**Who needs it and why**
- We are a service company that strips out and repairs buildings, and we build our own field equipment. Our crews break concrete indoors, under ceilings that may fall.
- We need a tracked demolition robot, worked by remote control. Our own workshop must be able to build it and renew its worn pivots.
- Volume: 60 a year.

**Size and mass**
- Passes a doorway 900 mm wide; refitting with hand tools is allowed. Elsewhere up to 1200 mm wide.
- At work it stands within 2.3 x 2.3 m.
- At most 2200 kg with the breaker.

**Work**
- Reaches 4.0 m from its centre, all round, from one stand.
- Reaches ceilings at 4.3 m, and breaks floor with the chisel upright from 1.8 m out.
- Carries tools of up to 270 kg at full reach, to any side.
- Stands level on ground that is 100 mm uneven.
- Travels at 1.5 km/h and turns on the spot.

**Must fit**
- Site supply: 380 V, three phases, 63 A, IEC 60309 plug. Drive power 24 kW.
- Our standard breaker: 200 kg, 35 to 65 L/min of oil at up to 150 bar, two M22 x 1.5 ports. Its mounting face is 352 x 290 mm, with eight M16 bolts in two rows 308 mm apart, at 55 and 128 mm either side of the middle. The chisel's tip is 1036 mm from that face.

**Safety**
- The operator stands up to 50 m away.
- Emergency stop to ISO 13850, at the machine and at the operator.
- Loads stay up when power or a hose fails.

**Environment and care**
- Full shifts of breaking at up to 40 °C, in dust, spray water and falling debris.
- Oil level can be checked without tools.

# The design

**What full reach does to a two-tonne machine**

The hard case is a 270 kg tool held level at full reach, to the side. I take its weight 600 mm beyond the last pivot, and allow 300 kg for arms and linkage. That leaves about 1500 kg to hold the machine down.

Tracks alone can't do it. At the permitted 1.2 m width and 4.0 m reach, the tool (2.65 kN x 2.8 m) and the arms (2.94 kN x 1.1 m) overturn with 10.7 kN m, against 14.7 kN x 0.6 m = 8.8 kN m. So four legs fold out. Their soles lie 985 mm to each side of the centre and 931 mm ahead and behind, and the stance stays about 2.2 x 2.0 m.

**Three arms and a tool linkage**

Two arms would be simpler. With the first pivot 435 mm ahead of centre and 1200 mm of tool, they need 2365 mm between them. To stand the chisel upright 1.8 m out, their joint must then bend by about 112°. They also leave no spare joint for getting round an obstacle while the chisel stays square. I use three arms, 820, 1375 and 905 mm long. With arm 1 fully forward and the rest level, the tip is 4.44 m out.

The tool must hang square under a level arm and tip back about 40° for ceilings, 130° in all. A cylinder acting directly on it would end 25° from its dead centres. Two rockers of 295 mm and a link of 205 mm give 145°.

**Force at each joint**

Oil works at 170 bar, with 230 in boost, meant for slew, tracks and legs only. I allow 5 % for seal friction.

- **J1, cylinder 90/45:** it lifts by pulling with 77 kN. The load needs 13.3 kN m at full reach. The lever there is 267 mm, which gives 20.6 kN m; the weakest position gives about 14.5.
- **J2, 80/50:** needs 10.6 kN m, gives at least 12.9 pushing.
- **J3, 80/45:** needs 4.8 kN m, gives at least 7.5 on its weaker, pulling side.
- **Tool, 63/40:** needs 2.65 kN x 0.6 m = 1.6 kN m; I estimate at least 2.8.
- **Slew:** a 5° slope takes 15.8 kN m x sin 5° = 1.4 kN m. Bringing about 5900 kg m² to 36°/s in 1.5 s takes 2.5. The 400 cm³ motor and 88:17 gears are rated at 4.0, barely above the sum of 3.9, but give 5.4 in boost.
- **Legs, 80/45:** fully down, the lever is 82 mm, so each foot lifts 9.2 kN. With the arm over one corner that foot carries 15.8 / 1.36 = 11.6 kN. The locked cylinder holds 14 kN at 250 bar.
- **Tracks:** 1450 N m on a 132 mm sprocket radius is 11 kN each. A spot turn needs about 3.6 kN m at a friction of 0.7. The tracks give 9.4 at the wide gauge and 6.1 at the narrow.

Load-holding valves lock the cylinders; spring brakes hold slew and tracks.

**One pump, two valve banks**

The breaker fixes the flow. A 45 cm³ pump at 1454 r/min gives 65 L/min, which at 170 bar is 18.5 kW of the motor's 24. A fixed pump would be simpler, but when an arm creeps on 10 L/min, the other 55 L/min at 170 bar become 15.6 kW of heat. The cooler takes 8. So the pump is load-sensing, with a power limit for boost.

With all valves in the turret, two tracks and four legs would send twelve working lines through the slew axis. A second bank inside the lower frame cuts this to a four-way rotary union with a slip ring, so no hose limits the slew.

Motor and pump lie across the tail and take 704 mm of the 730 between the hood latches. A standard 110 mm shaft end would need 44 more, so I order the motor with a short shaft.

The tank has 197 x 400 mm of surface. With every rod out, the level falls 5.0 L / 0.079 m² = 63 mm. The level probe reaches 125 mm below the middle of the sight gauge, so normal work doesn't trip it.

**Doorway or rubble**

Tracks set for the doorway are 780 mm wide over the shoes. Bolted spacers of 150 mm a side make that 1080 for rough ground. A sliding undercarriage would change over faster, but needs cylinders and valve sections of its own, and guides in a beam that already holds valves and hoses. The gauge changes between jobs, so bolts will do. The machine stands on its legs meanwhile. Since only oil then holds it up, four stands under the leg carriers and hardwood blocks under the tracks take the weight before the bolts come out. With the legs fully down the carriers are 335 mm up, so the stands are set to 325 and the machine is let down onto them; then the tracks are packed. The stands have flat heads and bear 2 t each, against about 500 kg. Stands and blocks are bought with every robot, and aren't drawn.

**Plate, pins and what sixty a year allows**

Frames and arms are mostly laser-cut S355 plate, bent where needed and welded in jigs. Castings would need a pattern for every arm and bracket, for few pieces. Arm sides are 9.5 mm, their webs 7.9, the turret's cheeks 15.9 and its deck 19. Hoods and skirts are 3 mm folded sheet.

Welding distorts, so bosses and tubes are bored in line afterwards; most sit in holes cut 0.4 mm large. Both slew-ring seats are milled after welding. The upper seat and the slew motor's bore are cut in one set-up, which fixes the gear centres. Large outer plates get a 0.3 mm edge break by hand; small ones are tumbled.

Arm pins are 40 mm, leg pins 35, in hardened and ground 42CrMo4. J1's bronze bushes see about 77 kN / (2 x 45 x 40 mm²) = 21 MPa in lifting, and 29 when the cylinder pushes with 103 kN. Slit cones under the end caps wedge most pins in their forks, so that they turn in the bush and don't wear the fork.

The slew pinion is hobbed from 42CrMo4 and hardened. Its tooth force is 4000 N m / 0.22 m = 18.2 kN, about 280 MPa at the root, with a form factor of 3.3 and 43 mm of meshing width. Boost makes that 380 MPa, for which the root's fatigue strength is still to be calculated.

Cylinders, slew ring, drives, chains, pump, valves, radio and breaker are bought.

**Hoses and the trailing cable**

Breaker lines are DN16: 65 L/min runs at 5.5 m/s. Three hoses run up each side of arm 1, loop freely round J2, and are clamped in plastic combs. The supply lead hangs from an arm that swings 55° each way, with a clamp to take its pull.

The radio's aerial stands outside, on the tail. Stop buttons on the tail and the control box drop a two-channel safety relay. A reset starts nothing; the motor needs a fresh start signal.

**Building and servicing it**

Lower valves, tracks and legs go onto the lower frame first, in that order. Slew ring, turret and union follow, then the arms, power unit, tank and cabinet, and last the covers and the cable arm. The union comes out downward through a hatch. Side hoods lift off without tools and uncover the sight gauge. The tank stands in the way of the base pin of J1's cylinder, so a 76 mm tube runs through it, and the pin is drawn out that way.

**Check against the brief**

- **Doorway 900 mm:** met at 798 over the hood latches, with spacers out, legs folded and turret straight. Otherwise 1080 wide: met.
- **Stance:** met, about 2.2 x 2.0 m.
- **Mass:** to be tested. 2000 kg with the breaker is planned; plate, hoses and oil may bring it close to the limit, so all pieces must be added up first.
- **Reach 4.0 m, all round:** met, 4.44.
- **Ceiling 4.3 m:** met, 4.8 on its legs.
- **Floor from 1.8 m:** met, from about 1.5.
- **270 kg at full reach:** joints met. Standing sideways, 14.7 kN x 0.985 m = 14.5 kN m holds against 10.2, a factor of 1.4. Over the front or the tail, 14.7 kN x 0.931 m = 13.7 kN m holds against 10.5, a factor of 1.3. This is static; sudden stops are to be tested. In that weakest direction the tool is 7.7 / (13.7 - 2.8) = 71 % of the tipping load, where excavators may lift 75 %. With soles only 886 mm to the side it would be 78 %, so the legs reach 100 mm further, though each foot then lifts 9.2 kN instead of 10.6.
- **Uneven ground, 100 mm:** met with the arm drawn in; levelling with it over one corner stays open. The soles reach 145 mm below the tracks, 119 where the chain sags.
- **Travel:** speed met, 2 km/h; turning to be tested.
- **Supply, 24 kW and breaker:** met on ratings, except the breaker's 150 bar: not met until its valve section has a limiter. Starting draws an estimated 110 A for a short time, even with star-delta, so site breakers are to be tested. The mount fits the breaker's 352 x 290 mm face, its bolt rows 308 mm apart and its tip at 1036.
- **Radio, 50 m:** met on its 300 m rating. Loads held: met by valves and brakes. ISO 13850: to be tested, once the stop circuit's performance level is worked out.
- **Heat, dust, water, debris:** to be tested. The heat of a full shift at 40 °C must also be set against the cooler's 8 kW.
- **Oil check without tools:** met. Pivots: met, with pressed bushes and removable pins.
- **Own workshop, 60 a year:** not shown. The buyer must say whether it can mill, line-bore and hob these pieces, and the hours per robot need a count.

The thinnest margins are in the steel. I estimate 240 MPa in arm 2's forks and 260 in the turret's cheeks at 170 bar. Scaled to the 230 bar of boost, that would be 325 and 352, against a yield of 355, so the cheeks would have almost nothing in hand. Boost is therefore kept from the arms and the tool: their valve sections have pressure limiters at 170 bar, which leaves the cheeks 355 / 260 = 1.37 while J1 is driven, and still carries the load. The breaker may have 150 bar at most, and its section has no limiter yet. It must be ordered with one at 150 bar before the robot is released. Once locked, J1's cylinder can be pressed harder by another arm that pries. At its rated 250 bar the cheeks would see 260 x 250 / 170 = 382 MPa, past their yield. Its load-holding valve needs an overload relief that opens well before that, which isn't in the model yet, and the cheeks' strain must be measured in that case too. The idler's fork may see 260 against a kerb. These need strain gauges and weld inspection. All these stresses are static; the welds' fatigue life in daily breaking must be calculated before release. With the arm over one corner, that corner can be jacked up only in boost, where its leg lifts 9.2 kN x 230 / 170 = 12.4 kN against 11.6. On estimated weights that is too close to trust without a test. The main switch sits behind the left hood, so the hood has a 120 mm hole over the handle. A rubber flap under a yellow strip covers it, and anyone can lift that and cut the power at once. The short-shaft motor is built to order. I accept the motor for a machine this narrow. Jacking up the corner under the arm stays open: either the leg cylinders get a larger bore, or the buyer agrees that the arm is drawn in before levelling.

design.py (build123d, millimetres) builds the pieces and their assembly, and ends with product, the parts list, where each made piece names the folder of its shop programs. Its other words: bodies: what moves as one, the first standing still; joins: how the copies of a body hold; joints: a tree, each at 0 in the pose drawn; stops: copies that meet at the end of a range; loops: pins that close a linkage; couples: gears, screws, belts and cables; cables: drawn only; order: each copy with the way it comes from, and how far; show: about six seconds of the product at work; beside: lies by the product; yearly: how many are made in a year; spec: the ratings, loads, sizes and flows of such a product; drives: what moves each axis; tools: tool points with their payload. Part 1 of 7:

FILE: design.py
"""X points to its left, y to its tail, z up."""

import functools
from math import acos, asin, atan2, ceil, cos, degrees, dist, floor, hypot, pi, radians, sin, sqrt, tan

from build123d import *


def lug(x, y, r):
    """In an outline: a round end about (x, y). Its other nodes are corners, (x, y) or (x, y, radius)."""
    return x, y, r, "lug"


def ahead(point, length, angle):
    return point[0] + length * cos(radians(angle)), point[1] + length * sin(radians(angle))


def turned(origin, angle, point):
    """Where a point of a link lies when the link starts at origin and points along angle."""
    return ahead(ahead(origin, point[0], angle), point[1], angle + 90)


def bearing(a, b):
    return degrees(atan2(b[1] - a[1], b[0] - a[0]))


def opposite(a, b, c):
    """The angle between sides a and b of a triangle."""
    return degrees(acos((a * a + b * b - c * c) / (2 * a * b)))


# ---- Stock plate, and the inside radius to which each is bent
T1, T3, T5, T6, T8, T10, T13, T16, T19, T25, T38 = 0.91, 3.04, 4.76, 6.35, 7.94, 9.53, 12.7, 15.88, 19.05, 25.4, 38.1
BEND = {T3: 3.5, T5: 9, T6: 8, T8: 18, T10: 22}
WELD_PLAY = 0.4  # round a boss or tube in its cut hole
EDGE_BREAK, FINGER = 0.3, 12  # on the cut edges of large outer plates, and of holes that take a finger; small pieces are tumbled
CLEAR = {3: 3.4, 4: 4.5, 5: 5.5, 6: 6.6, 8: 9, 10: 11, 12: 13.5, 14: 15.5, 16: 17.5}  # clearance holes
PITCH = {3: 0.5, 4: 0.7, 5: 0.8, 6: 1, 8: 1.25, 10: 1.5, 12: 1.75, 14: 2, 16: 2}
FINE = 1  # pitch of the grease nipples' M10 thread
NIPPLE = 10

# ---- Pose. Side-view points are (y, z); angles rise from the direction of the tail.
SLEW = 3
ARM1_ANGLE, ARM2_ANGLE, ARM3_ANGLE, TOOL_ANGLE = 73.5, 157.7, 249, 270
CABLE_ARM_ANGLE = -8

# ---- Pins, bushes and bosses
ARM_PIN, ARM_PIN_BOLT, ARM_PIN_TAP = 40, 16, 32  # diameter, end thread and its depth
LEG_PIN, LEG_PIN_BOLT, LEG_PIN_TAP = 35, 12, 26
PIN_PLAY, BUSH_PRESS, LEAD_IN = 0.1, 0.05, 1  # pressing closes a bush by 0.04, which leaves 0.06 to run in
GREASE_GROOVE = (4, 1, 0.8)  # two along each bush: width, depth, corner
PIN_R = (ARM_PIN - PIN_PLAY) / 2
ARM_CAP = (60, 9, 42, 1.5)  # diameter, thickness, recess and its depth
LEG_CAP = (46, 8, 30, 1.5)
COLLET_LONG, COLLET_WALL, COLLET_PROUD, COLLET_SLIT, TAPER = 12, 3.2, 0.8, 3.175, 1 / 6  # a slit cone under each cap wedges the pin in its fork
PIN_SHORT = 1  # a pin with cones ends so far inside its fork
PIN_CONE = (COLLET_WALL - TAPER * (COLLET_PROUD + PIN_SHORT) - PIN_PLAY / 2) / TAPER
PIN_FLAT = (12.7, 1.5)  # width and depth of the flat for a set screw
DRY_BUSH = (44, 30)  # seat and length
ARM_BUSH = (ARM_PIN, 48, 45, 60, 5)  # bore, seat, length in the seat, flange and its thickness
LEG_BUSH = (LEG_PIN, 42, 40, 52, 3)
ARM_TUBE_D, ARM_TUBE_HALF = 76.2, 74.5
LEG_TUBE_D, LEG_TUBE_HALF = 63.5, 67.5
FORK_IN, FORK_OUT = 80, 108  # faces of the bosses of J1, J2 and J3, from the middle plane
EYE_HALF = 45  # cross tubes of the arm cylinders
EYE_BOSS_D, EYE_BOSS_IN, EYE_BOSS_OUT = 69.85, EYE_HALF + 1, 80
MOUNT_BOSS_D = 63.5
LEG_BOSS_D, LEG_BOSS_LONG = 69.85, 26
COLLAR = (25.4, 19, 12)  # guard ring round a grease nipple: outside, bore, height

# ---- Arms. A link's points are (along it, toward its underside), from its first pin.
J1 = (-435, 747)
ARM_HALF = 70
ARM_INSIDE = ARM_HALF - T10
ARM1_LONG, ARM2_LONG, ARM3_LONG = 820, 1375, 905
C1_BASE, C1_ROD = (-125, 835), (890, -110)  # on the turret, on arm 1
C2_BASE, C2_ROD = (-90, 108), (295, 97)  # on the toe of arm 1, on arm 2
C3_BASE, C3_ROD = (585, 97), (160, 180)  # on arm 2, on arm 3
C4_BASE = (15, -157)  # on arm 3
ARM1_SIDE = [lug(0, 0, 60), (690, -62, 200), lug(*C1_ROD, 48), lug(ARM1_LONG, 0, 56), (110, 56, 150), lug(*C2_BASE, 50)]
ARM1_BOX = (55, 765, -52, 48)  # the webs: from, to, and their outer faces
ARM2_SIDE = [lug(0, 0, 58), lug(ARM2_LONG, 0, 58), (775, 60, 200), lug(*C3_BASE, 62), lug(*C2_ROD, 62), (205, 108, 250)]
ARM2_FORK = 83  # inside of its two forks
ARM2_CRANK = [(-70, ARM2_FORK), (135, ARM2_FORK), (215, ARM_INSIDE), (1120, ARM_INSIDE), (1230, ARM2_FORK), (1450, ARM2_FORK)]
ARM2_BOX = (225, 1110, -52, 48)
ARM2_BACK_ENDS, ARM2_BELLY_ENDS = (75, 1310), (165, 1175)  # the belly stops short of the root plate, so the box is vented
ARM2_ROOT_PLATE = ((ARM2_BACK_ENDS[0], ARM2_BOX[2] + T8), (ARM2_CRANK[2][0], 106))  # a sloping plate braces each fork: the ends of its inner face
ARM2_TIP_PLATE = ((ARM2_BELLY_ENDS[1], ARM2_BOX[3]), (ARM2_BACK_ENDS[1], ARM2_BOX[2] + T8))
ARM2_BRIDGE = (410, 535, 140)  # from, to, depth
ARM3_SIDE = [lug(0, 0, 55), lug(*C4_BASE, 45), (205, -66, 220), lug(ARM3_LONG, 0, 52), (345, 55, 220), lug(*C3_ROD, 47)]
ARM3_BOX = (60, 755, -48, 48)
ARM3_WEB_END = 890
ROCKER_AT, ROCKER_LONG, LINK_LONG = (807, 0), 295, 205
C4_ROD = (233, -58)  # on the rocker
ROCKER_SIDE = [lug(0, 0, 45), (90, -92, 200), lug(*C4_ROD, 42), lug(ROCKER_LONG, 0, 42), (140, -34, 170)]
ROCKER_OUT = FORK_IN + T13
LINK_HALF, LINK_DEEP, LINK_WINDOW = 50, 32, (42, 26)
LINK_PIN = (47, -200)  # on the mount
MOUNT_IN, MOUNT_FOOT = 94, 145
MOUNT_SIDE = [lug(0, 0, 48), (4, -110, 150), lug(*LINK_PIN, 48), (MOUNT_FOOT, -225), (MOUNT_FOOT, 14)]
FLANGE_EDGE = [(70, 145, 14), (-35, 145, 10), (-52, 124, 10), (-150, 124, 10), (-167, 145, 10), (-282, 145, 14)]  # half of the tool flange
FLANGE_BOLT, FLANGE_BOLTS = 16, [(v, w) for v in (50, -258) for w in (-128, -55, 55, 128)]
MOUNT_WINDOW = (130, 80)
HOSE_ROOF = (714, 950, -52, 104, 124, -36)  # from, to, height, crease, edge and its height
BULKHEAD_AT, BULKHEAD_HOLES, BULKHEAD_PLAY = 795, [(-16, 100), (24, 96)], 0.5
BULKHEAD_SIZES = [(26, 36, 32), (20, 27, 27)]  # for the breaker and the tool cylinder: thread, across flats, and the hose ends' sleeves
BREAKER_HOSE, CYLINDER_HOSE = 24, 19  # DN16 and DN10
SLEEVED_HOSES = (BREAKER_HOSE + 3, 19)  # beyond the bulkhead, to the breaker and the tool cylinder
CLAMPED = [(-19, BREAKER_HOSE), (4.5, CYLINDER_HOSE), (26, CYLINDER_HOSE)]  # across each strap: where a hose lies, and its diameter
CLAMP_LONG, CLAMP_GRIP = 26, 0.4  # a plastic comb under the strap squeezes the hoses, and keeps them off its edges
STRAP, STRAP_POST = (30, 27, 20), (15.875, 23, 47)  # span, inside height and width of its bow; diameter and height of its posts, and half their spread
STRAP1_AT, STRAP1_TURN, STRAP2_AT, STRAP2_TURN = (572, -2), -26, (335, -2), 8
GUARD_IN, GUARD_GAP = ROCKER_OUT, 1.2  # the tool cylinder's guard telescopes
GUARD_EAVE, GUARD_SKIRT, GUARD_EAR, GUARD_SLOPE = 41, 25, 38, 7
GUARD_UPPER, GUARD_LOWER = (40, 545), (66, 480)  # how far each roof starts and ends from its pin

# ---- Cylinders: bore, rod, tube, length closed, stroke
LIFT1, LIFT2, LIFT3, TILT = (90, 45, 102, 615, 422), (80, 50, 92, 636, 435), (80, 45, 92, 585, 370), (63, 40, 75, 590, 395)
WORKING_BAR, RELIEF_BAR = 170, 230
CYLINDER_EYE, CYLINDER_NECK, CYLINDER_BOTTOM, CYLINDER_PISTON = 70, 55, 58, 45
CYLINDER_SEAM = 110  # the head is welded to the tube so far from its end
CYLINDER_YIELD = 0.95  # what the seals' friction leaves
PORT_THREAD, PORT_BLOCK, HOSE_END_LONG = 18, 65, 105
ELBOW_HIGH, ELBOW_LONG, ELBOW_TURN = 45, 70, 35  # the tool cylinder's hose ends are angled, and turned out from under its guard
PORTS = {LIFT1: (140, 200), LIFT2: (40, 85), LIFT3: (40, 85), TILT: (40, 85)}  # both face the base: their angle, and how far they lie behind the gland

# ---- Breaker, from J4. Rows: height, front, back, half width, front and back corner radius.
BREAKER_AXIS, BREAKER_TOP, BREAKER_FLANGE = -117, MOUNT_FOOT + T19, 30
BREAKER_ROWS = [(190, -216, 12, 88, 75, 30), (280, -213, 8, 86, 72, 30), (370, -208, 2, 82, 66, 28), (455, -203, -14, 77, 60, 26), (540, -201, -26, 70, 54, 22),
                (620, -200, -28, 63, 42, 18), (700, -199, -10, 60, 26, 16), (745, -199, -14, 60, 24, 16), (795, -199, -40, 59, 24, 14)]
BREAKER_FLAT = [(555, -203), (600, -187, 40), (800, -187), (800, -220), (555, -220)]  # the scoop in its front
BREAKER_COLLAR = (785, 860, -199, -30, 67)
BREAKER_PORT, BREAKER_PORT_OUT = (283, -102, 116), 138
CHISEL_D, CHISEL_LONG, CHISEL_TIP, CHISEL_TRAVEL, CHISEL_POINT = 65, 600, 1200, 30, 125
RETAINER_AT, RETAINER_OUT, RETAINER = 700, 33, (54, 20)
CHISEL_BUSH = (100, 905, 88)  # diameter, end, seat

# ---- Legs. Points are (outward, up) from the pivot.
LEG_PIVOT, LEG_SPLAY = (260, 855, 385), 6
FLOOR = -LEG_PIVOT[2]
FOOT_PIN = (634, -256)
TOP_PIN = (-152, 178)  # the cylinder's eye lies under the guard
LASHING_AT, LASHING_BAR = (-217, 188), (19.05, 3)  # a tie-down bar between the lugs: diameter, wall
LEG_ROOT, LEG_TIP, LEG_END, LEG_TOE = 80, 55, 690, 790  # half widths, end plate, and length: the toe carries the foot beyond the cylinder's pin
LEG_CRANK = [(-80, LEG_ROOT - T8), (90, LEG_ROOT - T8), (560, LEG_TIP - T8), (820, LEG_TIP - T8)]
LEG_LUG, LEG_HEEL = 62, (656, -336)
LEG_DIP = (215, 42)  # under the guard: folded, the leg stays 3 clear of the upper pin's caps
LEG_SIDE = [lug(0, 0, LEG_LUG), (*LEG_HEEL, 30), (670, FLOOR + T6), (LEG_TOE, FLOOR + T6), (LEG_TOE, -312.5), (300, 43), (*LEG_DIP, 300)]
LEG_BELLY = (130, 615, 54)  # from, to, and below the pivot
LEG_END_TOP, LEG_END_HOLE = (-240, -233), (-298, 44)
FOOT_ENDS, FOOT_HALF, FOOT_LIP, FOOT_FLARE = (656, 802), 63, 26, (28, 16)  # a pan; its lips flare at the ends and at the sides
LEG_BORE, LEG_ROD, LEG_BARREL, LEG_STROKE = 80, 45, 90, 375  # 6.7 kN m at the working pressure with the leg down
LEG_OPEN = dist(FOOT_PIN, TOP_PIN)
LEG_BOTTOM, LEG_PISTON, LEG_GLAND = 32, 38, 42  # lengths along the cylinder
LEG_BARREL_LONG, LEG_EYE, LEG_EYE_HALF = LEG_BOTTOM + LEG_PISTON + LEG_STROKE + LEG_GLAND, 60, 36.5
EYE_BUSH, EYE_NIPPLE_TURN = (39, 50), 150  # seat and length; the way of the upper eye's nipple
EYE_PORT, EYE_PORT_TURN, EYE_PORT_OUT, EYE_PORT_SPREAD = 14, 215, 34, 15  # two oil ports in the upper eye: thread, their way, face and half their spread
LEG_HOSE, LEG_HOSE_END_LONG = 13, 40  # DN6 compact hose, least bend radius 45
LEG_VALVE = (340, 400, 75, 62, 17)  # the load-holding valve on the barrel: from, to, top, height and spread of its screws
RIDGE_SLOPE = 10
COVER_RIDGE, COVER_EDGE = ((305, 46), (673, -223)), [(0, 58), (300, 45), (453, 45)]
SHIELD_RIDGE, SHIELD_HALF = ((89, 216), (313, 54)), 82  # folded, the two guards of a pair stand 6 apart
SHIELD_SKIRT = [(50, 42), (-26, 135), (-137, 160), (-160, SHIELD_RIDGE[0][1])]
SHIELD_WINDOW, SHIELD_TONGUE, SHIELD_SCREWS = (-82, 42, 64), (-152, -102, 29), [(-128, -16), (-128, 16)]
CARRIER_HALF, CARRIER_LOW, CARRIER_HIGH = 66, -50, 146
CARRIER_EDGE = [lug(0, 0, -CARRIER_LOW), (18, 112, 40), (-90, CARRIER_HIGH, 60)]
CARRIER_INSIDE, CARRIER_DECK_HALF, LUG_LOW = CARRIER_HALF - T10, 24, 92  # the deck is a short tie, and leaves the hoses room under both eyes
CARRIER_LUG = [(-242, CARRIER_HIGH), (-226, CARRIER_HIGH, 3), (-226, LUG_LOW, 8), (-100, LUG_LOW, 8), lug(*TOP_PIN, 32), lug(*LASHING_AT, 18)]
CARRIER_HOSE_WAY = (-154, CARRIER_LOW + T13, 81, 20)  # in the back, flush with the floor: end, bottom, top and corner
HATCH_UP, HATCH_HIGH, HATCH_END, HATCH_SCREW, HATCH_OPENING = 43, 112, -122, -146, (-170, 76)

# ---- Lower frame and tracks
BEAM_HALF, BEAM_LOW, BEAM_TOP = 130, 335, 525  # on the narrow gauge the chains pass 10 under the ring's seat
BEAM_HOSE_HOLE = (448, 455, 64)  # y, z, diameter
BELLY_HATCH, BELLY_CORNER = (520, 170, 300), 40  # y, width and length of the opening
BELLY_SCREWS = [(x, BELLY_HATCH[0] + y) for x, y in [*((x, 50 * k - 125) for x in (-102, 102) for k in range(6)),
                                                      *((x, y) for x in (-40, 40) for y in (-168, 168))]]
UNION_HATCH, UNION_HATCH_SCREWS = (176, 230), [(x, y) for x in (-72, 72) for y in (-72, 72)]  # opening and cover: the union is let down through it
LOWER_VALVE_SCREWS = [(x, 520 + y) for x in (-45, 45) for y in (-100, 100)]
SEAT_D, SEAT_HOLE, SEAT_RECESS, SEAT_DRAINS = 610, 134, 2, [(-170, 0), (170, 0)]
SEAT_TOP = BEAM_TOP + T25 - SEAT_RECESS
CROSS_Y, CROSS_TUBE, CROSS_PAD = 215, (101.6, 76.2, 7.94, 12), (194, 108)  # cross arms and widening spacers, with land for a fillet of 8 all round
CROSS_Z = BEAM_LOW + CROSS_PAD[1] / 2
CROSS_BOLT, CROSS_BOLTS = 14, [(y, z) for y in (-75, 75) for z in (-33, 33)]  # class 10.9, drawn to 80 kN: a flange stays shut to 5.8 kN m
NARROW_X, WIDENING = 275, 150  # without its spacers a track bolts to the cross arms, and the robot is 780 wide
BULKHEAD_WAYS = [(0, 400, 72, 56), (-70, 438, 50, 38), (70, 438, 50, 38)]  # for hoses, in the beam's cross walls
TRACK_X, TRACK_Z, TRACK_WIDE, WHEEL_Y = NARROW_X + WIDENING, 330, 230, 517.5
CHAIN_PITCH, CHAIN_LINKS, CHAIN_RAIL, CHAIN_BUSH, CHAIN_SIDE = 90, 32, 22, 26, (19, 41)
WHEEL_LINKS = 9
CHAIN_R = CHAIN_PITCH / 2 / sin(pi / WHEEL_LINKS)
TRACK_HALF, TRACK_TOP, TRACK_FRONT, TRACK_REAR = 65, 90, -562, 355  # heights from here on count from the wheels' axes
TRACK_INSIDE = TRACK_HALF - T8
ROLLER_Y, ROLLER_Z = (-267, 0, 267), -77
CHAIN_SLIDES, CHAIN_SAG = (-290, 10), 26  # the lower run hangs while the robot stands on its legs
SLIDE_LONG, SLIDE_SCREWS = 110, [(y, w) for y in (-22, 22) for w in (-49, 49)]
TRAVEL_SPEED = 555  # mm a second
TRACK_HEM = (-97, -72)  # lower edge at the rollers and between them
RAIL_BOLTS, RAIL_Z, YOKE_HALF = (-514, -466, -418), -65, 45
UPPER_RAIL = (-550, -325)  # from and to: it runs back under the top, and stiffens the idler's fork
BRIDGE_FRONT, BRIDGE_NOTCH = -428, (44, 24)  # the top ties the sides up to the idler's recoil; width and depth of the notch for its flange
YOKE_BACK, TENSIONER_WALL, IDLER_HALF = -385, 40, 35
YOKE_PAD, YOKE_PAD_HOLE = (-545, -410), 30  # from and to; the axle's bolt sinks in its hole
GREASE_HATCH = (-60, 24, 120, 62, 38)  # y, z, height, width, half the spread of its screws
DRIVE_HOLE, DRIVE_CIRCLE, SPROCKET_CIRCLE, DRIVE_SCREWS, SPROCKET_SCREWS = 130, 78, 83, 8, 9
DRIVE_PORTS = (110, 135)  # the travel motor's valve block, inward from the track's middle

# ---- Slew ring and drive
MODULE, RING_TEETH, PINION_TEETH, BACKLASH = 5, 88, 17, 0.3
PINION_X = MODULE * (RING_TEETH - PINION_TEETH) / 2
PINION_LOW, PINION_WIDE = 565, 44
PINION_BORE, SPLINES, SPLINE_D, SPLINE_WIDE, SPLINE_ROOM, SPLINE_CORNER = 36, 8, 42, 7, 0.6, 0.5  # ISO 14, 8 x 36 x 42
SPLINE_GROOVE, SPLINE_TOOTH = SPLINE_WIDE + 0.05, SPLINE_WIDE - 0.07  # amid its bands: H11 in a hub that is hardened after broaching, d10 on the shaft
RING_SCREWS, RING_INNER_CIRCLE, RING_OUTER_CIRCLE, RING_RACE, RING_HIGH = 20, 243, 285, 262, 60
RING_PLAY, PILOT_PLAY, RING_RECESS = 0.2, 0.05, 12  # off the rings' spigots, off the motor's; depth of the outer ring's seat
RING_ACCESS, PLUG_HOLE = ahead((0, 0), RING_INNER_CIRCLE, 35), 24  # as the turret slews, each screw of the inner ring comes under this hole
UNION_CIRCLE, UNION_SCREWS, UNION_FLANGE = 77, 6, (172, 14)  # its flange lies under the beam's top: diameter, thickness
UNION_D, UNION_BLOCK = 98, (60, 26)  # the housing, and its port block: face and half width
UNION_FLOAT, UNION_ROOM, UNION_STOP = 1.5, 4, [(-45, 85), (45, 85)]  # all round the housing, in its fork and in the deck; the fork's screws
SLEW_MOTOR_SPIGOT, SLEW_MOTOR_SCREWS = 100, [(x, y) for x in (-56, 56) for y in (-56, 56)]

# ---- Turret. Sizes of the hoods are those of their inside.
DECK_LOW = 640
DECK = DECK_LOW + T19
DECK_EDGE, DECK_TAIL = [(103, -385, 10), (103, -618), (311, -618), (370, -366), (370, 570), (240, 720)], 702
SPACER_D, SPACER_BORE = 700, 530
TONGUE_R, TONGUE_ROOT, TONGUE_RELIEF = 66, 100, 22  # the deck ring's seat for the slew motor clears the inner ring's screws
WEIGHT = (365, 680, 310)  # counterweight: front, radius, half width
WEIGHT_NOTCH = (505, 40, 45)  # in each side: place, width, depth
WEIGHT_SCREWS = [(x, y) for x in (-130, 130) for y in (395, 505)]
SLOT = 102
CHEEK_RIB, RIB_FILLET = 780, 40  # the cheeks run on as ribs, to the far side of the slew ring
CHEEK_SIDE = [(-385, DECK), (270, DECK), (270, DECK + 25), (100, CHEEK_RIB, 150), (-66, CHEEK_RIB, RIB_FILLET), lug(*C1_BASE, 55), (-440, 925, 30), lug(*J1, 68)]
TUNNEL, UNION_WINDOW = (-265, 732, 140, 90), (0, 718, 64, 68)  # hoses cross here
SUPPLY_HOLE, GROMMET = (410, 1125), (40, 26, 45, 4)  # in the walls of the slot: hole, bore, rim and its thickness
NOSE_SCREWS = [(-418, 835), (-408, 895)]
NOSE_POST, NOSE_POST_WIDE, NOSE_POST_TAP, NOSE_POST_DRILL = (290, -601), 30, 20, 25  # under each nose's outer corner
HOOD_IN, HOOD_OUT, HOOD_CREASE = SLOT + T3, 387, 333
HOOD_LOW, HOOD_FRONT, HOOD_REAR, HOOD_GAP = 783, -363, 520, 4
HOOD_SHOULDER, HOOD_RISE, HOOD_CROWN = 1103, 58, 94
HOOD_CORNER, HOOD_LIP = 99, 30
HOOD_HOOKS, HOOK_HIGH, HOOD_FREE, HOOD_LIFT = (-200, 380), 18, 25, 200  # its lip hangs in two hooks on the wall of the slot
INTAKE_WIDE, INTAKE_LONG, INTAKE_PITCH, INTAKE_FRONT, INTAKE_ROWS = 10, 92, 16, -287, {990: 20, 1094: 25}  # air slots in those walls, by height
NOSE_FRONT, NOSE_WIDE, NOSE_BROW = -635, 325, (-562, 1080)
HOSE_WINDOW, WINDOW_DEEP = (945, 1085, 40), {"Nose": 160, "Wall": 55}  # bottom, top, corner; how far it runs into the nose and the slot's wall
EDGE_GUARD = (4, 2, 10, 0.2)  # on its edges: crown, lips, how far they reach, and how much each pinches the sheet
NOSE_HEEL = [(HOOD_FRONT - HOOD_GAP, 930), (-414, HOOD_LOW)]  # that wall is cut back here to clear the brake's ram
SKIRT_TOP, SKIRT_CREASE, SKIRT_TUCK, SKIRT_RETURN = 778, 695, 16, -520
SKIRT_SCREW_Z, SKIRT_SCREW_FRONT, SKIRT_SCREW_SIDE = 748, 140, 395
SKIRT_CUP = (32, 12, 24, 8)  # each screw is sunk in one: diameter, length, recess and its depth
SKIRT_NIPPLES = [(126, 707), (155, 707)]
SKIRT_TAB = (24, 798)  # width and top; a hood closes against two of these
GREASE_HOLE, TEETH_GREASE = (134, -555), (120, -175)  # in the deck, for their lines to the slew ring's race and teeth
NAME_PLATE = (248, 744, 130, 56)  # x, z, width, height
NAME_SCREWS = [(x, z) for x in (-59, 59) for z in (-22, 22)]
LAMP_AT, BEZEL, BEZEL_FRONT, BEZEL_DEEP, LAMP_SCREWS = (228, 968), (127, 114.3, 3.2, 14), -610, 62, (-28, 28)
LATCH_Y, LATCH_Z, LATCH_PLATE, LATCH_CUT = (-165, 345), 863, (80, 126), (48, 88)
LATCH_DEEP, LATCH_SPINDLE, PAWL_GAP, PAWL_REACH = 16, (14, -30), 0.3, (72, 84)  # spindle: diameter, height; the pawl's foot, from it
LATCH_SCREWS = [(a, b) for a in (-32, 32) for b in (-54, 54)]
SWITCH_WAY, SWITCH_FLAP, FLAP_SCREWS = 120, (144, -72, 94, 3), [(-50, 82), (50, 82)]  # hole in the left hood over the main switch; its flap's width, bottom, top and thickness
TAIL_R, TAIL_CORNER, TAIL_HALF_ANGLE, TAIL_FACETS, GRILLE_LOW = 717, 575, 28, 6, 650
GRILLE_SLOTS = (31, 1.5, 10, (835, 1015), 160)  # count, degrees apart, width (less than a finger), heights, length
TAIL_FEET, TAIL_ROW, TAIL_TIE = (-23, 23), 565, 585
STOP_Z, RESET_Z, AERIAL_AT, BUTTON_HOLE = 1080, 1015, (-138, 610), 22.3  # on the right of the tail
TAIL_VENTS, TAIL_SCREWS = ([(side * x, TAIL_ROW) for side in (-1, 1) for x in row] for row in ((104, 152, 200), (56,)))
FLOOR_LINE = ((-58, 806), 295)  # knee and top of the sloping floor of the arm's slot
RIB_ROOM = 1.5  # between that floor and each rib, whose plate may run thick
POST_Y, POST_LOW, POST_SHOULDER, POST_TOP, POST_D, POST_SPIGOT, POST_PLAY, POST_BORE = 410, 1218, 1262, 1300, 63.5, 54, 0.2, 42
POST_SEAT = (1225, 110)  # height and length of the plate that carries it
POST_SLOT, HUB_D, HUB_HIGH = (1280, 9.525, 7), 69.85, 40  # slot: height, width, floor from the axis
HUB_SCREW_TURN = -45  # from the boom, toward the left
BOOM_SWING, STOP_LOW, STOP_R = 55, 1252, 56  # a lug on the hub meets a collar on the post
BOOM_HALF, BOOM_HEEL, BOOM_LONG, BOOM_HIGH = 25, -55, 560, (50, 67, 43)  # heights: root, tip, tip's underside
TIE_AT, TIE = 505, (7.6, 1.8, 29)  # a cable tie round the tip: width, thickness, depth under the roof
BOOM_FLOOR, BOOM_EARTH = (50, 260), (-14, 85, 16)  # from and to, along its underside; the screw of its earth lead
SADDLE, SADDLE_TURN = (330, 438), 55  # carries the cable out of the tip: its flat, along the underside, and the turn of its tongue
POST_EARTH = (-70, POST_Y - 30)  # under the post's seat
MAINS_CABLE, SENSOR_CABLE = 21, 6  # H07BN4-F, good for 90 C: 4G10 from the plug, 7G6 to the motor; 2 x 0.75 to the motor's thermistor
MAINS_BEND = 3 * MAINS_CABLE
CORD_LINER = (MAINS_CABLE + 4, 32, 29)  # a rubber sleeve in the cord grip: diameter, length, and the collars at its ends
CORD_GRIP_AT, CORD_GRIP, CORD_GRIP_SCREW = 350, (43, 16, 16, CORD_LINER[0] - 1), 16.5  # width, height of both halves, bore

# ---- Power unit and electrics
BUFFER_HIGH, BUFFER_STUD = 30, 16
MOTOR_BUFFER, CABINET_BUFFER = (60, 12, 37), (40, 8, 23)  # diameter, thread, upper stud
MOTOR_Y, MOTOR_FACE, MOTOR_SHAFT_HIGH = 328, -75, 160  # IEC frame 160: feet 254 x 254 with holes of 14.5, reduced flange FF265
MOTOR_Z = DECK + BUFFER_HIGH + MOTOR_SHAFT_HIGH
MOTOR_FEET = [(x, MOTOR_Y + y) for x in (5, 259) for y in (-127, 127)]
MOTOR_CIRCLE, MOTOR_SPIGOT, BELL_LONG = 132.5, 230, 120
PUMP_PILOT, PUMP_BOLTS = 101.6, 73  # SAE B, two bolts
TANK_X, TANK_Y, TANK_Z, TANK_FOOT = (-352, -155), (-250, 150), (690, 1105), 37
TANK_SCREWS = [(x, y) for x in (-322, -185) for y in (TANK_Y[0] - 24, TANK_Y[1] + 24)]
TANK_MIDDLE = sum(TANK_X) / 2
FILTER_Y, BREATHER_Y, GAUGE_Z, SUCTION_Z, SUCTION = 40, -150, 985, 745, (38.1, 3.2, 330)
SUCTION_OUT, FILTER_DEEP = 30, 290
PROBE_Y, PROBE_LOW, PROBE_HEAD = sum(TANK_Y) / 2, 860, 45  # the level switch hangs in the tank's middle, where a slope doesn't change the level
PIN_WAY, PIN_WAY_OUT = (76.2, 3.2), 6  # a tube through the tank, in line with the base pin of arm 1's cylinder: diameter, wall; how far it stands out
BAFFLE_Y, BAFFLE_TOP = -70, 870  # oil comes back behind it, and is drawn off in front of it
DIP_TUBE, DIP_SLOPE = (25.4, 2, 300), 55  # leak oil enters below the lowest level
TANK_LID, TANK_OPENING = (180, 380), (120, 320)
TANK_LID_SCREWS = [(x, y) for x in (-75, 0, 75) for y in (-175, -88, 0, 88, 175) if x or abs(y) == 175]
GAUGE_BOLT, GAUGE_THICK = 63.5, 20
TANK_DRAIN, LEAK_PORTS = (-315, -212), [(-325, 1070), (-185, 1070)]  # in its floor; in its rear wall
COOLER_Y, COOLER_HALF, COOLER_DEEP, COOLER_HIGH = 588, 225, 66, 450
COOLER_SCREWS = [(x, COOLER_Y + y) for x in (-205, 205) for y in (-48, 48)]
DUCT_HALF_ANGLE, DUCT_LOW = 24.5, DECK + T8  # a duct leads all its air to the grille, so that none comes back to the fan
VALVE_AT = (225, -470)
VALVE_SCREWS = [(VALVE_AT[0] + x, VALVE_AT[1] + y) for x in (-35, 35) for y in (-105, 105)]
RECEIVER_AT, RECEIVER_SCREWS, AERIAL_SOCKET = (-235, -490), (-78, 78), (-40, 88)
PANEL_X, PILLAR_LONG, GASKET = 250, 105, (12, 6, 4)  # foam tape: width, thickness, and as squeezed
LID_X, LID_PLAY, LID_RIM = PANEL_X + PILLAR_LONG, 9, 14
CABINET_X, CABINET_Y, CABINET_Z = (PANEL_X - T8, LID_X - GASKET[2]), (-335, 150), (DECK + BUFFER_HIGH + T8 + T3, 1082)
FOOT_X, FOOT_Y, FOOT_WIDE = (155, 318), (-215, 98), 44  # its feet reach in behind it, so that it doesn't rock on its buffers
CABINET_FEET = [(x, y) for x in FOOT_X for y in FOOT_Y]
CABINET_PILLARS = [(y, z) for y in (-320, 137) for z in (842, 1056)]  # all above the skirt
EARTH_SCREWS = {"supply": (127, 980, 90), "motor": (127, 890, 90), "frame": (-300, 905, 0), "lid": (-195, 905, 0)}  # y, z, the way of the lug
LID_LEAD_COIL = (-195, 985, 58)  # the lid's earth lead lies in a coil, and lets the lid be set down on the track: y, z, radius
LID_EARTH, DECK_EARTH, GLAND_THREAD = (-195, 915), (330, -465), 32
GLANDS = {"supply": ((278, 62, CABINET_Z[1]), (0, 0, 1)), "motor": ((314, 120, CABINET_Z[1]), (0, 0, 1)),
          "controls": ((314, CABINET_Y[0], 800), (0, -1, 0)), "loads": ((314, CABINET_Y[0], 885), (0, -1, 0))}
SENSOR_GLAND, SENSOR_THREAD = (304, -40, CABINET_Z[1]), 16  # over the phase relay
CONTROL_CABLES = {"valves": 8, "level probe": 5, "slip ring": 7, "stop button": 5, "receiver": 6, "filter": 4, "radio stop": 5}
LOAD_CABLES = {"left lamp": 6, "right lamp": 6, "fan": 7, "dump valve": 6, "earth": 7, "reset": 5, "radio reset": 4}
PANEL = {"Isolator": (72, 975, 81, 80, 75), "Contactor": (76, 820, 45, 130, 102), "Delta contactor": (29, 810, 45, 85, 92),
         "Star contactor": (-17, 810, 45, 85, 92), "Control breaker": (0, 1000, 54, 85, 72), "Phase relay": (-46, 1000, 23, 90, 90),
         "Safety relay": (-73, 1000, 23, 100, 102), "Power supply": (-195, 1000, 215, 115, 30), "Controller": (-257, 803, 100, 160, 40)}  # y, z, width, height, depth
BOARD_AT, BOARD, BOARD_LIFT = (-122, 810), (150, 90, 2), 10
BOARD_HOLES = [(x, y) for x in (-70, 70) for y in (-40, 40)]
ISOLATOR_SHAFT, CONTACT_WASHER = 6, (6.4, 14, 1.5)
PLUG_AT, PLUG_LEAN = (104, 1045, 987), 16
REMOTE_AT, REMOTE_TURN = (1432, 336), 82

J2 = ahead(J1, ARM1_LONG, ARM1_ANGLE)
J3 = ahead(J2, ARM2_LONG, ARM2_ANGLE)
J4 = ahead(J3, ARM3_LONG, ARM3_ANGLE)
ROCKER_PIN = turned(J3, ARM3_ANGLE, ROCKER_AT)
LINK_FOOT = turned(J4, TOOL_ANGLE, LINK_PIN)
ROCKER_ANGLE = bearing(ROCKER_PIN, LINK_FOOT) - opposite(ROCKER_LONG, dist(ROCKER_PIN, LINK_FOOT), LINK_LONG)
LINK_HEAD = ahead(ROCKER_PIN, ROCKER_LONG, ROCKER_ANGLE)


def shoulder(y):
    """Height of the hood's long crease."""
    return HOOD_SHOULDER + HOOD_RISE * (y - HOOD_FRONT) / (HOOD_REAR - HOOD_FRONT)


def crown(y):
    return shoulder(y) + HOOD_CROWN


# ======== Drawing aids
CUT = Mode.SUBTRACT
FLIP = Rot(180, 0, 0)
ON_EDGE, END_ON = Rot(-90, 0, 0), Plane.YZ.location  # a flat piece with its thickness along y, along x


def outline(nodes):
    """A face through corners, rounded corners and lugs, which are listed anticlockwise."""
    radii = [n[2] if len(n) == 4 else 0 for n in nodes]
    lines = []
    for a, b, ra, rb in zip(nodes, nodes[1:] + nodes[:1], radii, radii[1:] + radii[:1]):
        way = bearing(a, b) + degrees(asin((ra - rb) / dist(a[:2], b[:2])))
        lines.append([ahead(a, ra, way - 90), ahead(b, rb, way - 90), way])
    edges = []
    for node, into, out in zip(nodes, lines[-1:] + lines[:-1], lines):
        turn = (out[2] - into[2] + 180) % 360 - 180
        if len(node) == 3:
            back = node[2] * tan(radians(abs(turn)) / 2)
            into[1], out[0] = ahead(node, -back, into[2]), ahead(node, back, out[2])
        if len(node) > 2:
            edges.append(Edge.make_tangent_arc(into[1], ahead((0, 0), 1, into[2]), out[0]))
    face = Face(Wire(edges + [Edge.make_line(a, b) for a, b, _ in lines]))
    return face if face.normal_at().Z > 0 else -face


def both_sides(half):
    """The nodes of half an outline, and their mirror images across its first axis."""
    return list(half) + [(n[0], -n[1], *n[2:]) for n in reversed(half) if n[1]]


def facet(*corners):
    return Face(Wire.make_polygon(corners))


def bar(d, start, end):
    way = Vector(end) - Vector(start)
    return Solid.make_cylinder(d / 2, way.length, Plane(origin=start, z_dir=way))


def block(x, y, z):
    """A box between two values on each axis."""
    return Solid.make_box(*(abs(b - a) for a, b in (x, y, z)), Plane(origin=(min(x), min(y), min(z))))


def holes(d, places):
    """Round holes in the sketch that is open."""
    with Locations(*places):
        Circle(d / 2, mode=CUT)


def on_circle(radius, count, start=None):
    return [ahead((0, 0), radius, (180 / count if start is None else start) + 360 * k / count) for k in range(count)]


def broken(solid, edges, edge):
    """The solid with those of its cut edges chamfered. With an edge of 0 it stays as cut."""
    return solid.chamfer(edge, None, list(edges)) if edge else solid


def break_edges(plate, edge):
    """Chamfers all cut edges but those of round holes, on both faces of the plate that is being built. With an edge of 0 it stays as cut."""
    if edge:
        chamfer([e for e in plate.faces().sort_by(SortBy.AREA)[-2:].edges() if not e.is_closed], edge)


def break_holes(sheet, edge):
    """Chamfers both mouths of each round hole that takes a finger."""
    if edge:
        chamfer([e for e in sheet.edges().filter_by(GeomType.CIRCLE) if e.is_closed and 2 * e.radius > FINGER], edge)


def folded(facets, t, inside, edge=0):
    """Sheet of thickness t laid on facets, on the side away from the point inside. Each facet is bent from the first one before it that shares an edge.
    The cut edges of both its faces are broken by edge."""
    normals = [f.normal_at() * (1 if f.normal_at().dot(f.center() - Vector(inside)) > 0 else -1) for f in facets]
    flats, folds = list(facets), []
    for k in range(1, len(facets)):
        j, p, q = next((j, *e.vertices()) for j in range(k) for e in facets[k].edges().filter_by(GeomType.LINE)
                       if any(other.distance_to(e.center()) < 0.01 for other in facets[j].edges().filter_by(GeomType.LINE)))
        p, q = Vector(p), Vector(q)
        along = (q - p).normalized()
        inward = {i: normals[i].cross(along) * (1 if facets[i].is_inside((p + q) / 2 + normals[i].cross(along) * 0.5, 0.01) else -1) for i in (j, k)}
        angle, convex = normals[j].get_angle(normals[k]), inward[k].dot(normals[j]) < 0
        radius = BEND[t] + (0 if convex else t)
        back = radius * tan(radians(angle) / 2)
        a, b = p - along * 8 * back, q + along * 8 * back
        for i in (j, k):
            flats[i] = (flats[i] - facet(a - inward[i], b - inward[i], b + inward[i] * back, a + inward[i] * back)).faces().sort_by(SortBy.AREA)[-1]
        folds.append((j, k, p, along, inward, back, radius * (1 if convex else -1)))
    solids = []
    for i, (flat, normal) in enumerate(zip(flats, normals)):
        plate = Solid.extrude(flat, normal * t)
        at_bend = lambda e: any(abs((e.position_at(0.5) - p).dot(inward[i]) - back) < 0.001 for _, _, p, _, inward, back, _ in folds if i in inward)
        solids.append(broken(plate, (e for e in plate.edges() if abs(e.tangent_at(0).dot(normal)) < 0.5 and not at_bend(e)), edge))
    for j, k, p, along, inward, back, radius in folds:
        spans = [[(Vector(v) - p).dot(along) for v in flats[i].vertices() if abs((Vector(v) - p).dot(inward[i]) - back) < 0.001] for i in (j, k)]
        start, end = max(map(min, spans)), min(map(max, spans))
        centre = p + along * start + inward[j] * back - normals[j] * radius
        ways = normals[j], (normals[j] + normals[k]).normalized(), normals[k]
        near, far = ([centre + way * r for way in ways] for r in (radius, radius + t))
        section = Wire([Edge.make_three_point_arc(*near), Edge.make_line(near[2], far[2]), Edge.make_three_point_arc(*far[::-1]),
                        Edge.make_line(far[0], near[0])])
        bend = Solid.extrude(Face(section), along * (end - start))
        solids.append(broken(bend, bend.edges().filter_by(GeomType.CIRCLE), edge))
    return solids[0].fuse(*solids[1:], tol=0.001).clean()


def cranked(face, stations, t, edge=0):
    """A side plate with that face as its side view, whose inside steps in and out through stations (along, from the middle plane)."""
    prism = Solid.extrude(face, (0, 0, 200))
    return folded([(facet((a, -600, wa), (b, -600, wb), (b, 600, wb), (a, 600, wa)) & prism).faces()[0] for (a, wa), (b, wb) in zip(stations, stations[1:])],
                  t, (0, 0, -5000), edge)


def tapped(d, at, into, depth, pitch=None, male=False):
    return {"male": male, "d": d, "pitch": pitch or PITCH[d], "from": list(at), "to": list(Vector(at) + Vector(into) * depth)}


def cut_threads(threads):
    add([bar(t["d"], t["from"], t["to"]) for t in threads], mode=CUT)


def gear_face(teeth, tip, root, thicker):
    """Involute teeth, 20 degrees, between the radii root and tip, with the first on the x axis."""
    pitch = MODULE * teeth / 2
    base = pitch * cos(radians(20))
    roll = lambda r: tan(acos(base / r)) - acos(base / r)
    half = lambda r: degrees((pi * MODULE / 2 + thicker) / (2 * pitch) + roll(pitch) - roll(max(r, base)))
    radii = [max(root, base) + (tip - max(root, base)) * (k / 4) ** 1.5 for k in range(5)]
    edges = []
    for k in range(teeth):
        at = lambda r, side, tooth=k: ahead((0, 0), r, 360 * tooth / teeth + side * half(r))
        for side in (-1, 1):
            edges.append(Edge.make_spline([at(r, side) for r in radii]))
            if root < base:
                edges.append(Edge.make_line(at(root, side), at(base, side)))
        edges += [Edge.make_three_point_arc(at(tip, -1), at(tip, 0), at(tip, 1)), Edge.make_line(at(root, 1), at(root, -1, k + 1))]
    face = Face(Wire(edges))
    return face if face.normal_at().Z > 0 else -face


# ======== The list of pieces
S355, S235, SHEET, PIN_STEEL, BRONZE = "structural steel S355", "mild steel S235", "steel DC01", "alloy steel 42CrMo4", "phosphor bronze"
ORANGE, DARK, YELLOW, ZINC = "#ec5420 paint", "#26282b paint", "#f0cc1e paint", "zinc steel"
PIECES = {}


def listed(name, entry):
    PIECES[name] = entry
    return functools.cache


def made(name, material, finish):
    return listed(name, {"folder": name.lower().replace(" ", "_"), "material": material, "finish": finish})


def bought(name, sold_as, finish, grams, material="steel", **more):
    return listed(name, {"bought": sold_as, "material": material, "finish": finish, "grams": grams, **more})


# ======== Standard parts
HEXAGON = {5: (8, 3.5, 4.7), 8: (13, 5.3, 6.8), 10: (16, 6.4, 8.4), 12: (18, 7.5, 10.8), 14: (21, 8.8, 12.8), 16: (24, 10, 14.8)}  # across flats, bolt head, nut
SOCKET = {3: (5.5, 2.5), 4: (7, 3), 5: (8.5, 4), 6: (10, 5), 8: (13, 6), 10: (16, 8), 12: (18, 10), 16: (24, 14)}  # head, key
BUTTON = {3: (5.7, 1.65, 2), 5: (9.5, 2.75, 3), 6: (10.5, 3.3, 4), 8: (14, 4.4, 5)}  # head, height, key
COUNTERSUNK = {10: (22.4, 6)}  # head, key


def hexagon(flats, low, high):
    return Solid.extrude(facet(*((*p, low) for p in on_circle(flats / sqrt(3), 6, 0))), (0, 0, high - low))


@functools.cache
def make_hexagon_bolt(d, length):
    flats, high, _ = HEXAGON[d]
    with BuildPart() as bolt:
        add(hexagon(flats, 0, high))
        Cone(flats / 2 + high * sqrt(3), flats / 2 - 0.1, high, align=(Align.CENTER, Align.CENTER, Align.MIN), mode=Mode.INTERSECT)
        add(bar(d, (0, 0, 0), (0, 0, -length)))
    return bolt.part


@functools.cache
def make_cap_screw(d, length):
    head, key = SOCKET[d]
    with BuildPart() as screw:
        add([bar(head, (0, 0, 0), (0, 0, d)), bar(d, (0, 0, 0), (0, 0, -length))])
        add(hexagon(key, 0.45 * d, d), mode=CUT)
    return screw.part


@functools.cache
def make_button_screw(d, length):
    head, high, key = BUTTON[d]
    with BuildPart() as screw:
        with BuildSketch(Plane.XZ):
            add(outline([(0, -length), (d / 2, -length), (d / 2, 0), (head / 2, 0), (head / 2, 0.2 * high), (0.36 * head, high, 0.5 * high), (0, high)]))
        revolve(axis=Axis.Z)
        add(hexagon(key, 0.35 * high, high), mode=CUT)
    return screw.part


@functools.cache
def make_countersunk_screw(d, length):
    head, key = COUNTERSUNK[d]
    with BuildPart() as screw:
        with BuildSketch(Plane.XZ):
            Polygon((0, -length), (d / 2, -length), (d / 2, (d - head) / 2), (head / 2, 0), (0, 0), align=None)
        revolve(axis=Axis.Z)
        add(hexagon(key, -0.44 * d, 0), mode=CUT)
    return screw.part


@functools.cache
def make_set_screw(d, length):
    with BuildPart() as screw:
        add(bar(d, (0, 0, 0), (0, 0, -length)))
        add(hexagon(d / 2, -0.5 * d, 0), mode=CUT)
    return screw.part


@functools.cache
def make_lock_nut(d):
    flats, _, high = HEXAGON[d]
    with BuildPart() as nut:
        add([hexagon(flats, 0, high), Solid.make_cone(0.47 * flats, 0.4 * flats, 0.3 * d, Plane.XY.offset(high))])
        add(bar(d, (0, 0, 0), (0, 0, high + d)), mode=CUT)
    return nut.part


def standard(kind, d, length=None):
    """Lists a standard fastener, and gives its name."""
    norm = {"Bolt": "ISO4017", "Cap screw": "ISO4762", "Button screw": "ISO7380", "Countersunk screw": "ISO10642", "Set screw": "ISO4026",
            "Lock nut": "ISO7040"}[kind]
    size = f"M{d}x{length}" if length else f"M{d}"
    PIECES[f"{kind} {size}"] = {"bought": f"{norm} {size}"}
    return f"{kind} {size}"


def grease_nipple(thread):
    with BuildPart() as nipple:
        with BuildSketch(Plane.XZ):
            Polygon((0, -thread), (5, -thread), (5, 0), (3, 3), (2.45, 5.8), (3.25, 6.8), (3.25, 7.9), (1.6, 10.5), (0, 10.5), align=None)
        revolve(axis=Axis.Z)
        add(hexagon(11 if thread < NIPPLE else 14, 0, 3))
    return nipple.part


@bought("Grease nipple", "cone-head grease nipple M10 x 1", ZINC, 6, threads=[tapped(NIPPLE, (0, 0, 0), (0, 0, -1), 5.5, FINE, True)])
def make_grease_nipple():
    return grease_nipple(5.5)


GREASE_POINT = "bulkhead grease point M10 x 1 with nut, for a 6 mm line"


@bought("Grease point", GREASE_POINT, ZINC, 12, threads=[tapped(NIPPLE, (0, 0, 0), (0, 0, -1), 14, FINE, True)])
def make_grease_point():
    return grease_nipple(14)


@bought("Grease point nut", GREASE_POINT, ZINC, 7, threads=[tapped(NIPPLE, (0, 0, -T3), (0, 0, -1), NIPPLE, FINE)])
def make_grease_point_nut():
    with BuildPart() as nut:
        add(hexagon(14, -T3 - NIPPLE, -T3))
        add(bar(NIPPLE, (0, 0, -T3 - NIPPLE), (0, 0, -T3)), mode=CUT)
    return nut.part

SEALS = {6: (6.7, 11, 1), 8: (8.7, 14, 1), 18: (18.7, 26, 1.5)}  # bore, outside, thickness


def sold_seal(d):
    return "bonded seal M{}, {} x {} x {}, nitrile".format(d, *SEALS[d])


def bonded_seal(d):
    bore, outside, thick = SEALS[d]
    with BuildPart() as seal:
        with BuildSketch():
            Circle(outside / 2)
            Circle(bore / 2, mode=CUT)
        extrude(amount=thick)
    return seal.part


@bought("Lid screw seal", sold_seal(6), ZINC, 0.4)
def make_lid_screw_seal():
    return bonded_seal(6)


@bought("Stud seal", sold_seal(8), ZINC, 0.6)
def make_stud_seal():
    return bonded_seal(8)


@bought("Drain seal", sold_seal(18), ZINC, 2.4)
def make_drain_seal():
    return bonded_seal(18)


# ======== Pins, caps, bushes and bosses
COLLET_END, PLAIN_END = (TAPER * PIN_CONE, PIN_CONE), (LEAD_IN, 2 * LEAD_IN)  # how far a pin's end falls, and over what length


def pin(d, half, thread, depth, taper=COLLET_END):
    """Hardened and ground, tapped at both ends."""
    half -= PIN_SHORT if taper == COLLET_END else 0
    core, drilled = (thread - PITCH[thread]) / 2, depth + 3 * PITCH[thread]
    end = [((d - PIN_PLAY) / 2, half - taper[1]), ((d - PIN_PLAY) / 2 - taper[0], half), (thread / 2, half), (thread / 2, half - depth), (core, half - depth),
           (core, half - drilled), (0, half - drilled - core * tan(radians(20)))]
    with BuildPart() as part:
        with BuildSketch(Plane.XZ):
            add(outline(both_sides(end)))
        revolve(axis=Axis.Z)
    return part.part


def guard_pin(half):
    """It turns with the tool cylinder's eye, whose set screw bears on its flat, and carries a guard."""
    wide, deep = PIN_FLAT
    with BuildPart() as part:
        add(pin(ARM_PIN, half, ARM_PIN_BOLT, ARM_PIN_TAP, PLAIN_END))
        add(block((-PIN_R, PIN_R), (PIN_R - deep, ARM_PIN), (-wide / 2, wide / 2)), mode=CUT)
    return part.part


def collet(d):
    """The cap presses on its face at z = 0, and drives it in between the pin's cone and the fork's bore."""
    r, tip = d / 2, d / 2 - COLLET_WALL + TAPER * COLLET_LONG
    with BuildPart() as part:
        with BuildSketch(Plane.XZ):
            Polygon((r - COLLET_WALL, 0), (tip, -COLLET_LONG), (r - LEAD_IN / 2, -COLLET_LONG), (r, LEAD_IN / 2 - COLLET_LONG), (r, 0), align=None)
        revolve(axis=Axis.Z)
        add(block((-COLLET_SLIT / 2, COLLET_SLIT / 2), (0, d), (-COLLET_LONG, 0)), mode=CUT)
    return part.part


def sleeve(outside, bore, low, high):
    with BuildPart() as part:
        with BuildSketch(Plane.XY.offset(low)):
            Circle(outside / 2)
            Circle(bore / 2, mode=CUT)
        extrude(amount=high - low)
        chamfer(part.edges().filter_by(GeomType.CIRCLE), LEAD_IN)
    return part.part


def pipe(d, wall, long):
    with BuildPart() as tube:
        with BuildSketch():
            Circle(d / 2)
            Circle(d / 2 - wall, mode=CUT)
        extrude(amount=long)
    return tube.part


def cap(d, thick, recess, deep, bolt):
    with BuildPart() as part:
        with BuildSketch():
            Circle(d / 2)
        extrude(amount=thick)
        chamfer(part.edges().group_by(Axis.Z)[-1], 1.5)
        with Locations((0, 0, thick)):
            CounterBoreHole(CLEAR[bolt] / 2, recess / 2, deep)
    return part.part


def bush(bore, seat, long, flange, thick):
    """Its flange stands on z = 0 and takes the thrust. The grooves lead grease along the pin and out to the flange."""
    r, fit, (wide, deep, corner) = bore / 2, (seat + BUSH_PRESS) / 2, GREASE_GROOVE
    with BuildPart() as part:
        with BuildSketch(Plane.XZ):
            Polygon((r, -long + LEAD_IN), (r + LEAD_IN, -long), (fit - LEAD_IN, -long), (fit, -long + LEAD_IN), (fit, 0), (flange / 2, 0), (flange / 2, thick),
                    (r + LEAD_IN, thick), (r, thick - LEAD_IN), align=None)
        revolve(axis=Axis.Z)
        with BuildSketch(Plane.XY.offset(-long)):
            RectangleRounded(wide, bore + 2 * deep, corner)
        extrude(amount=long + thick, mode=CUT)
    return part.part


def greased_tube(outside, bore, half):
    with BuildPart() as part:
        add(sleeve(outside, bore, -half, half))
        add(bar(NIPPLE, (0, 0, 0), (0, -outside, 0)), mode=CUT)
    return part.part


PIN_HALF = {"Fork pin": FORK_OUT, "Eye pin": EYE_BOSS_OUT, "Rocker pin": ROCKER_OUT, "Upper guard pin": GUARD_IN, "Guard pin": GUARD_IN + T3 + GUARD_GAP,
            "Mount pin": MOUNT_IN + T19,
            "Leg pin": LEG_TUBE_HALF + LEG_BUSH[4] + 0.5 + LEG_BOSS_LONG, "Foot pin": LEG_BARREL / 2 + 1 + LEG_BOSS_LONG, "Top pin": CARRIER_INSIDE}


@made("Fork pin", PIN_STEEL, "steel")
def make_fork_pin():
    return pin(ARM_PIN, PIN_HALF["Fork pin"], ARM_PIN_BOLT, ARM_PIN_TAP)


@made("Eye pin", PIN_STEEL, "steel")
def make_eye_pin():
    return pin(ARM_PIN, PIN_HALF["Eye pin"], ARM_PIN_BOLT, ARM_PIN_TAP)


@made("Rocker pin", PIN_STEEL, "steel")
def make_rocker_pin():
    return pin(ARM_PIN, PIN_HALF["Rocker pin"], ARM_PIN_BOLT, ARM_PIN_TAP)


@made("Upper guard pin", PIN_STEEL, "steel")
def make_upper_guard_pin():
    return guard_pin(PIN_HALF["Upper guard pin"])


@made("Guard pin", PIN_STEEL, "steel")
def make_guard_pin():
    return guard_pin(PIN_HALF["Guard pin"])


@made("Mount pin", PIN_STEEL, "steel")
def make_mount_pin():
    return pin(ARM_PIN, PIN_HALF["Mount pin"], ARM_PIN_BOLT, ARM_PIN_TAP)


@made("Leg pin", PIN_STEEL, "steel")
def make_leg_pin():
    return pin(LEG_PIN, PIN_HALF["Leg pin"], LEG_PIN_BOLT, LEG_PIN_TAP)


@made("Foot pin", PIN_STEEL, "steel")
def make_foot_pin():
    return pin(LEG_PIN, PIN_HALF["Foot pin"], LEG_PIN_BOLT, LEG_PIN_TAP)


@made("Top pin", PIN_STEEL, "steel")
def make_top_pin():
    return pin(LEG_PIN, PIN_HALF["Top pin"], LEG_PIN_BOLT, LEG_PIN_TAP)


@made("Large collet", "steel C45", "steel")
def make_large_collet():
    return collet(ARM_PIN)


@made("Small collet", "steel C45", "steel")
def make_small_collet():
    return collet(LEG_PIN)


@made("Large cap", PIN_STEEL, ZINC)
def make_large_cap():
    return cap(*ARM_CAP, ARM_PIN_BOLT)


@made("Small cap", PIN_STEEL, ZINC)
def make_small_cap():
    return cap(*LEG_CAP, LEG_PIN_BOLT)


@made("Arm bush", BRONZE, "bronze")
def make_arm_bush():
    return bush(*ARM_BUSH)


@made("Leg bush", BRONZE, "bronze")
def make_leg_bush():
    return bush(*LEG_BUSH)


@made("Arm tube", S355, ORANGE)
def make_arm_tube():
    return greased_tube(ARM_TUBE_D, ARM_BUSH[1], ARM_TUBE_HALF)


@made("Carrier tube", S355, DARK)
def make_carrier_tube():
    return greased_tube(LEG_TUBE_D, LEG_BUSH[1], LEG_TUBE_HALF)


@made("Fork boss", S355, ORANGE)
def make_fork_boss():
    return sleeve(ARM_TUBE_D, ARM_PIN, FORK_IN, FORK_OUT)


@made("Cheek boss", S355, DARK)
def make_cheek_boss():
    return sleeve(ARM_TUBE_D, ARM_PIN, FORK_IN, FORK_OUT)


@made("Cheek eye boss", S355, DARK)
def make_cheek_eye_boss():
    return sleeve(EYE_BOSS_D, ARM_PIN, EYE_BOSS_IN, FORK_OUT)


@made("Eye boss", S355, ORANGE)
def make_eye_boss():
    return sleeve(EYE_BOSS_D, ARM_PIN, EYE_BOSS_IN, EYE_BOSS_OUT)


@made("Bushed boss", S355, ORANGE)
def make_bushed_boss():
    return sleeve(EYE_BOSS_D, DRY_BUSH[0], EYE_BOSS_IN, EYE_BOSS_OUT)


@bought("Dry bush", "wrapped composite bush 40 x 44 x 30, PTFE-lined, ISO 3547", "steel", 60)
def make_dry_bush():
    seat, long = DRY_BUSH
    with BuildPart() as part:
        with BuildSketch(Plane.XY.offset((EYE_BOSS_IN + EYE_BOSS_OUT - long) / 2)):
            Circle((seat + BUSH_PRESS) / 2)
            Circle(ARM_PIN / 2, mode=CUT)
        extrude(amount=long)
        chamfer(part.edges().filter_by(GeomType.CIRCLE), LEAD_IN / 2)
    return part.part


@made("Mount boss", S355, DARK)
def make_mount_boss():
    return sleeve(MOUNT_BOSS_D, ARM_PIN, FORK_IN, MOUNT_IN)


@made("Leg boss", S355, DARK)
def make_leg_boss():
    return sleeve(LEG_BOSS_D, LEG_PIN, 0, LEG_BOSS_LONG)


@made("Nipple collar", S355, ORANGE)
def make_nipple_collar():
    return sleeve(COLLAR[0], COLLAR[1], 0, COLLAR[2])


# ======== Arms: drawn with x along the link, y toward its underside and z along its pins
def web(long, wide, t):
    with BuildPart() as plate:
        with BuildSketch():
            Rectangle(long, wide)
        extrude(amount=t)
    return plate.part


@made("Arm one side", S355, ORANGE)
def make_arm_one_side(edge=EDGE_BREAK):
    with BuildPart() as plate:
        with BuildSketch():
            add(outline(ARM1_SIDE))
            holes(ARM_TUBE_D + WELD_PLAY, [(0, 0), (ARM1_LONG, 0)])
            holes(EYE_BOSS_D + WELD_PLAY, [C1_ROD, C2_BASE])
        extrude(amount=T10)
        break_edges(plate, edge)
    return plate.part


@made("Arm one web", S355, ORANGE)
def make_arm_one_web():
    return web(ARM1_BOX[1] - ARM1_BOX[0], 2 * ARM_INSIDE, T8)


@made("Arm baffle", S355, ORANGE)
def make_arm_baffle():
    """Closes the boxes of arms 1 and 2"""
    with BuildPart() as plate:
        with BuildSketch():
            Rectangle(ARM1_BOX[3] - ARM1_BOX[2] - 2 * T8, 2 * ARM_INSIDE)
            Circle(5, mode=CUT)  # vent
        extrude(amount=T8)
    return plate.part


def arm_two_inside(stretch=1):
    """The room between the cranked sides, seen from below. A sloping plate sees it stretched."""
    crank = [(x * stretch, w, (BEND[T10] + (T10 if w == ARM_INSIDE else 0)) * stretch ** 2) for x, w in ARM2_CRANK]
    return outline(both_sides([crank[0][:2], *crank[1:-1], crank[-1][:2]]))


@made("Arm two left side", S355, ORANGE)
def make_arm_two_left_side(edge=EDGE_BREAK):
    """Its edge runs through the bends without a step."""
    with BuildPart() as plate:
        with BuildSketch(mode=Mode.PRIVATE) as side:
            add(outline(ARM2_SIDE))
            holes(ARM_TUBE_D + WELD_PLAY, [(0, 0), (ARM2_LONG, 0)])
            holes(EYE_BOSS_D + WELD_PLAY, [C2_ROD, C3_BASE])
        core = Solid.extrude(Plane.XZ.offset(-200) * arm_two_inside(), (0, -400, 0)) & Solid.extrude(side.face(), (0, 0, 200))
        strips = [Solid.thicken(face, T10) for face in core.faces() if face.normal_at().Z > 0.5]  # the flats and the bends between them
        cut_edges = lambda strip: [e for face in strip.faces() if abs(face.normal_at().Z) > 0.5 for e in face.edges()
                                   if e.geom_type != GeomType.LINE or abs(e.tangent_at(0).Y) < 0.9999]
        first, *others = (broken(strip, cut_edges(strip), edge) for strip in strips)
        add(first.fuse(*others, tol=0.05).clean())
    return plate.part


@made("Arm two right side", S355, ORANGE)
def make_arm_two_right_side(edge=EDGE_BREAK):
    return mirror(make_arm_two_left_side(edge), Plane.XY)
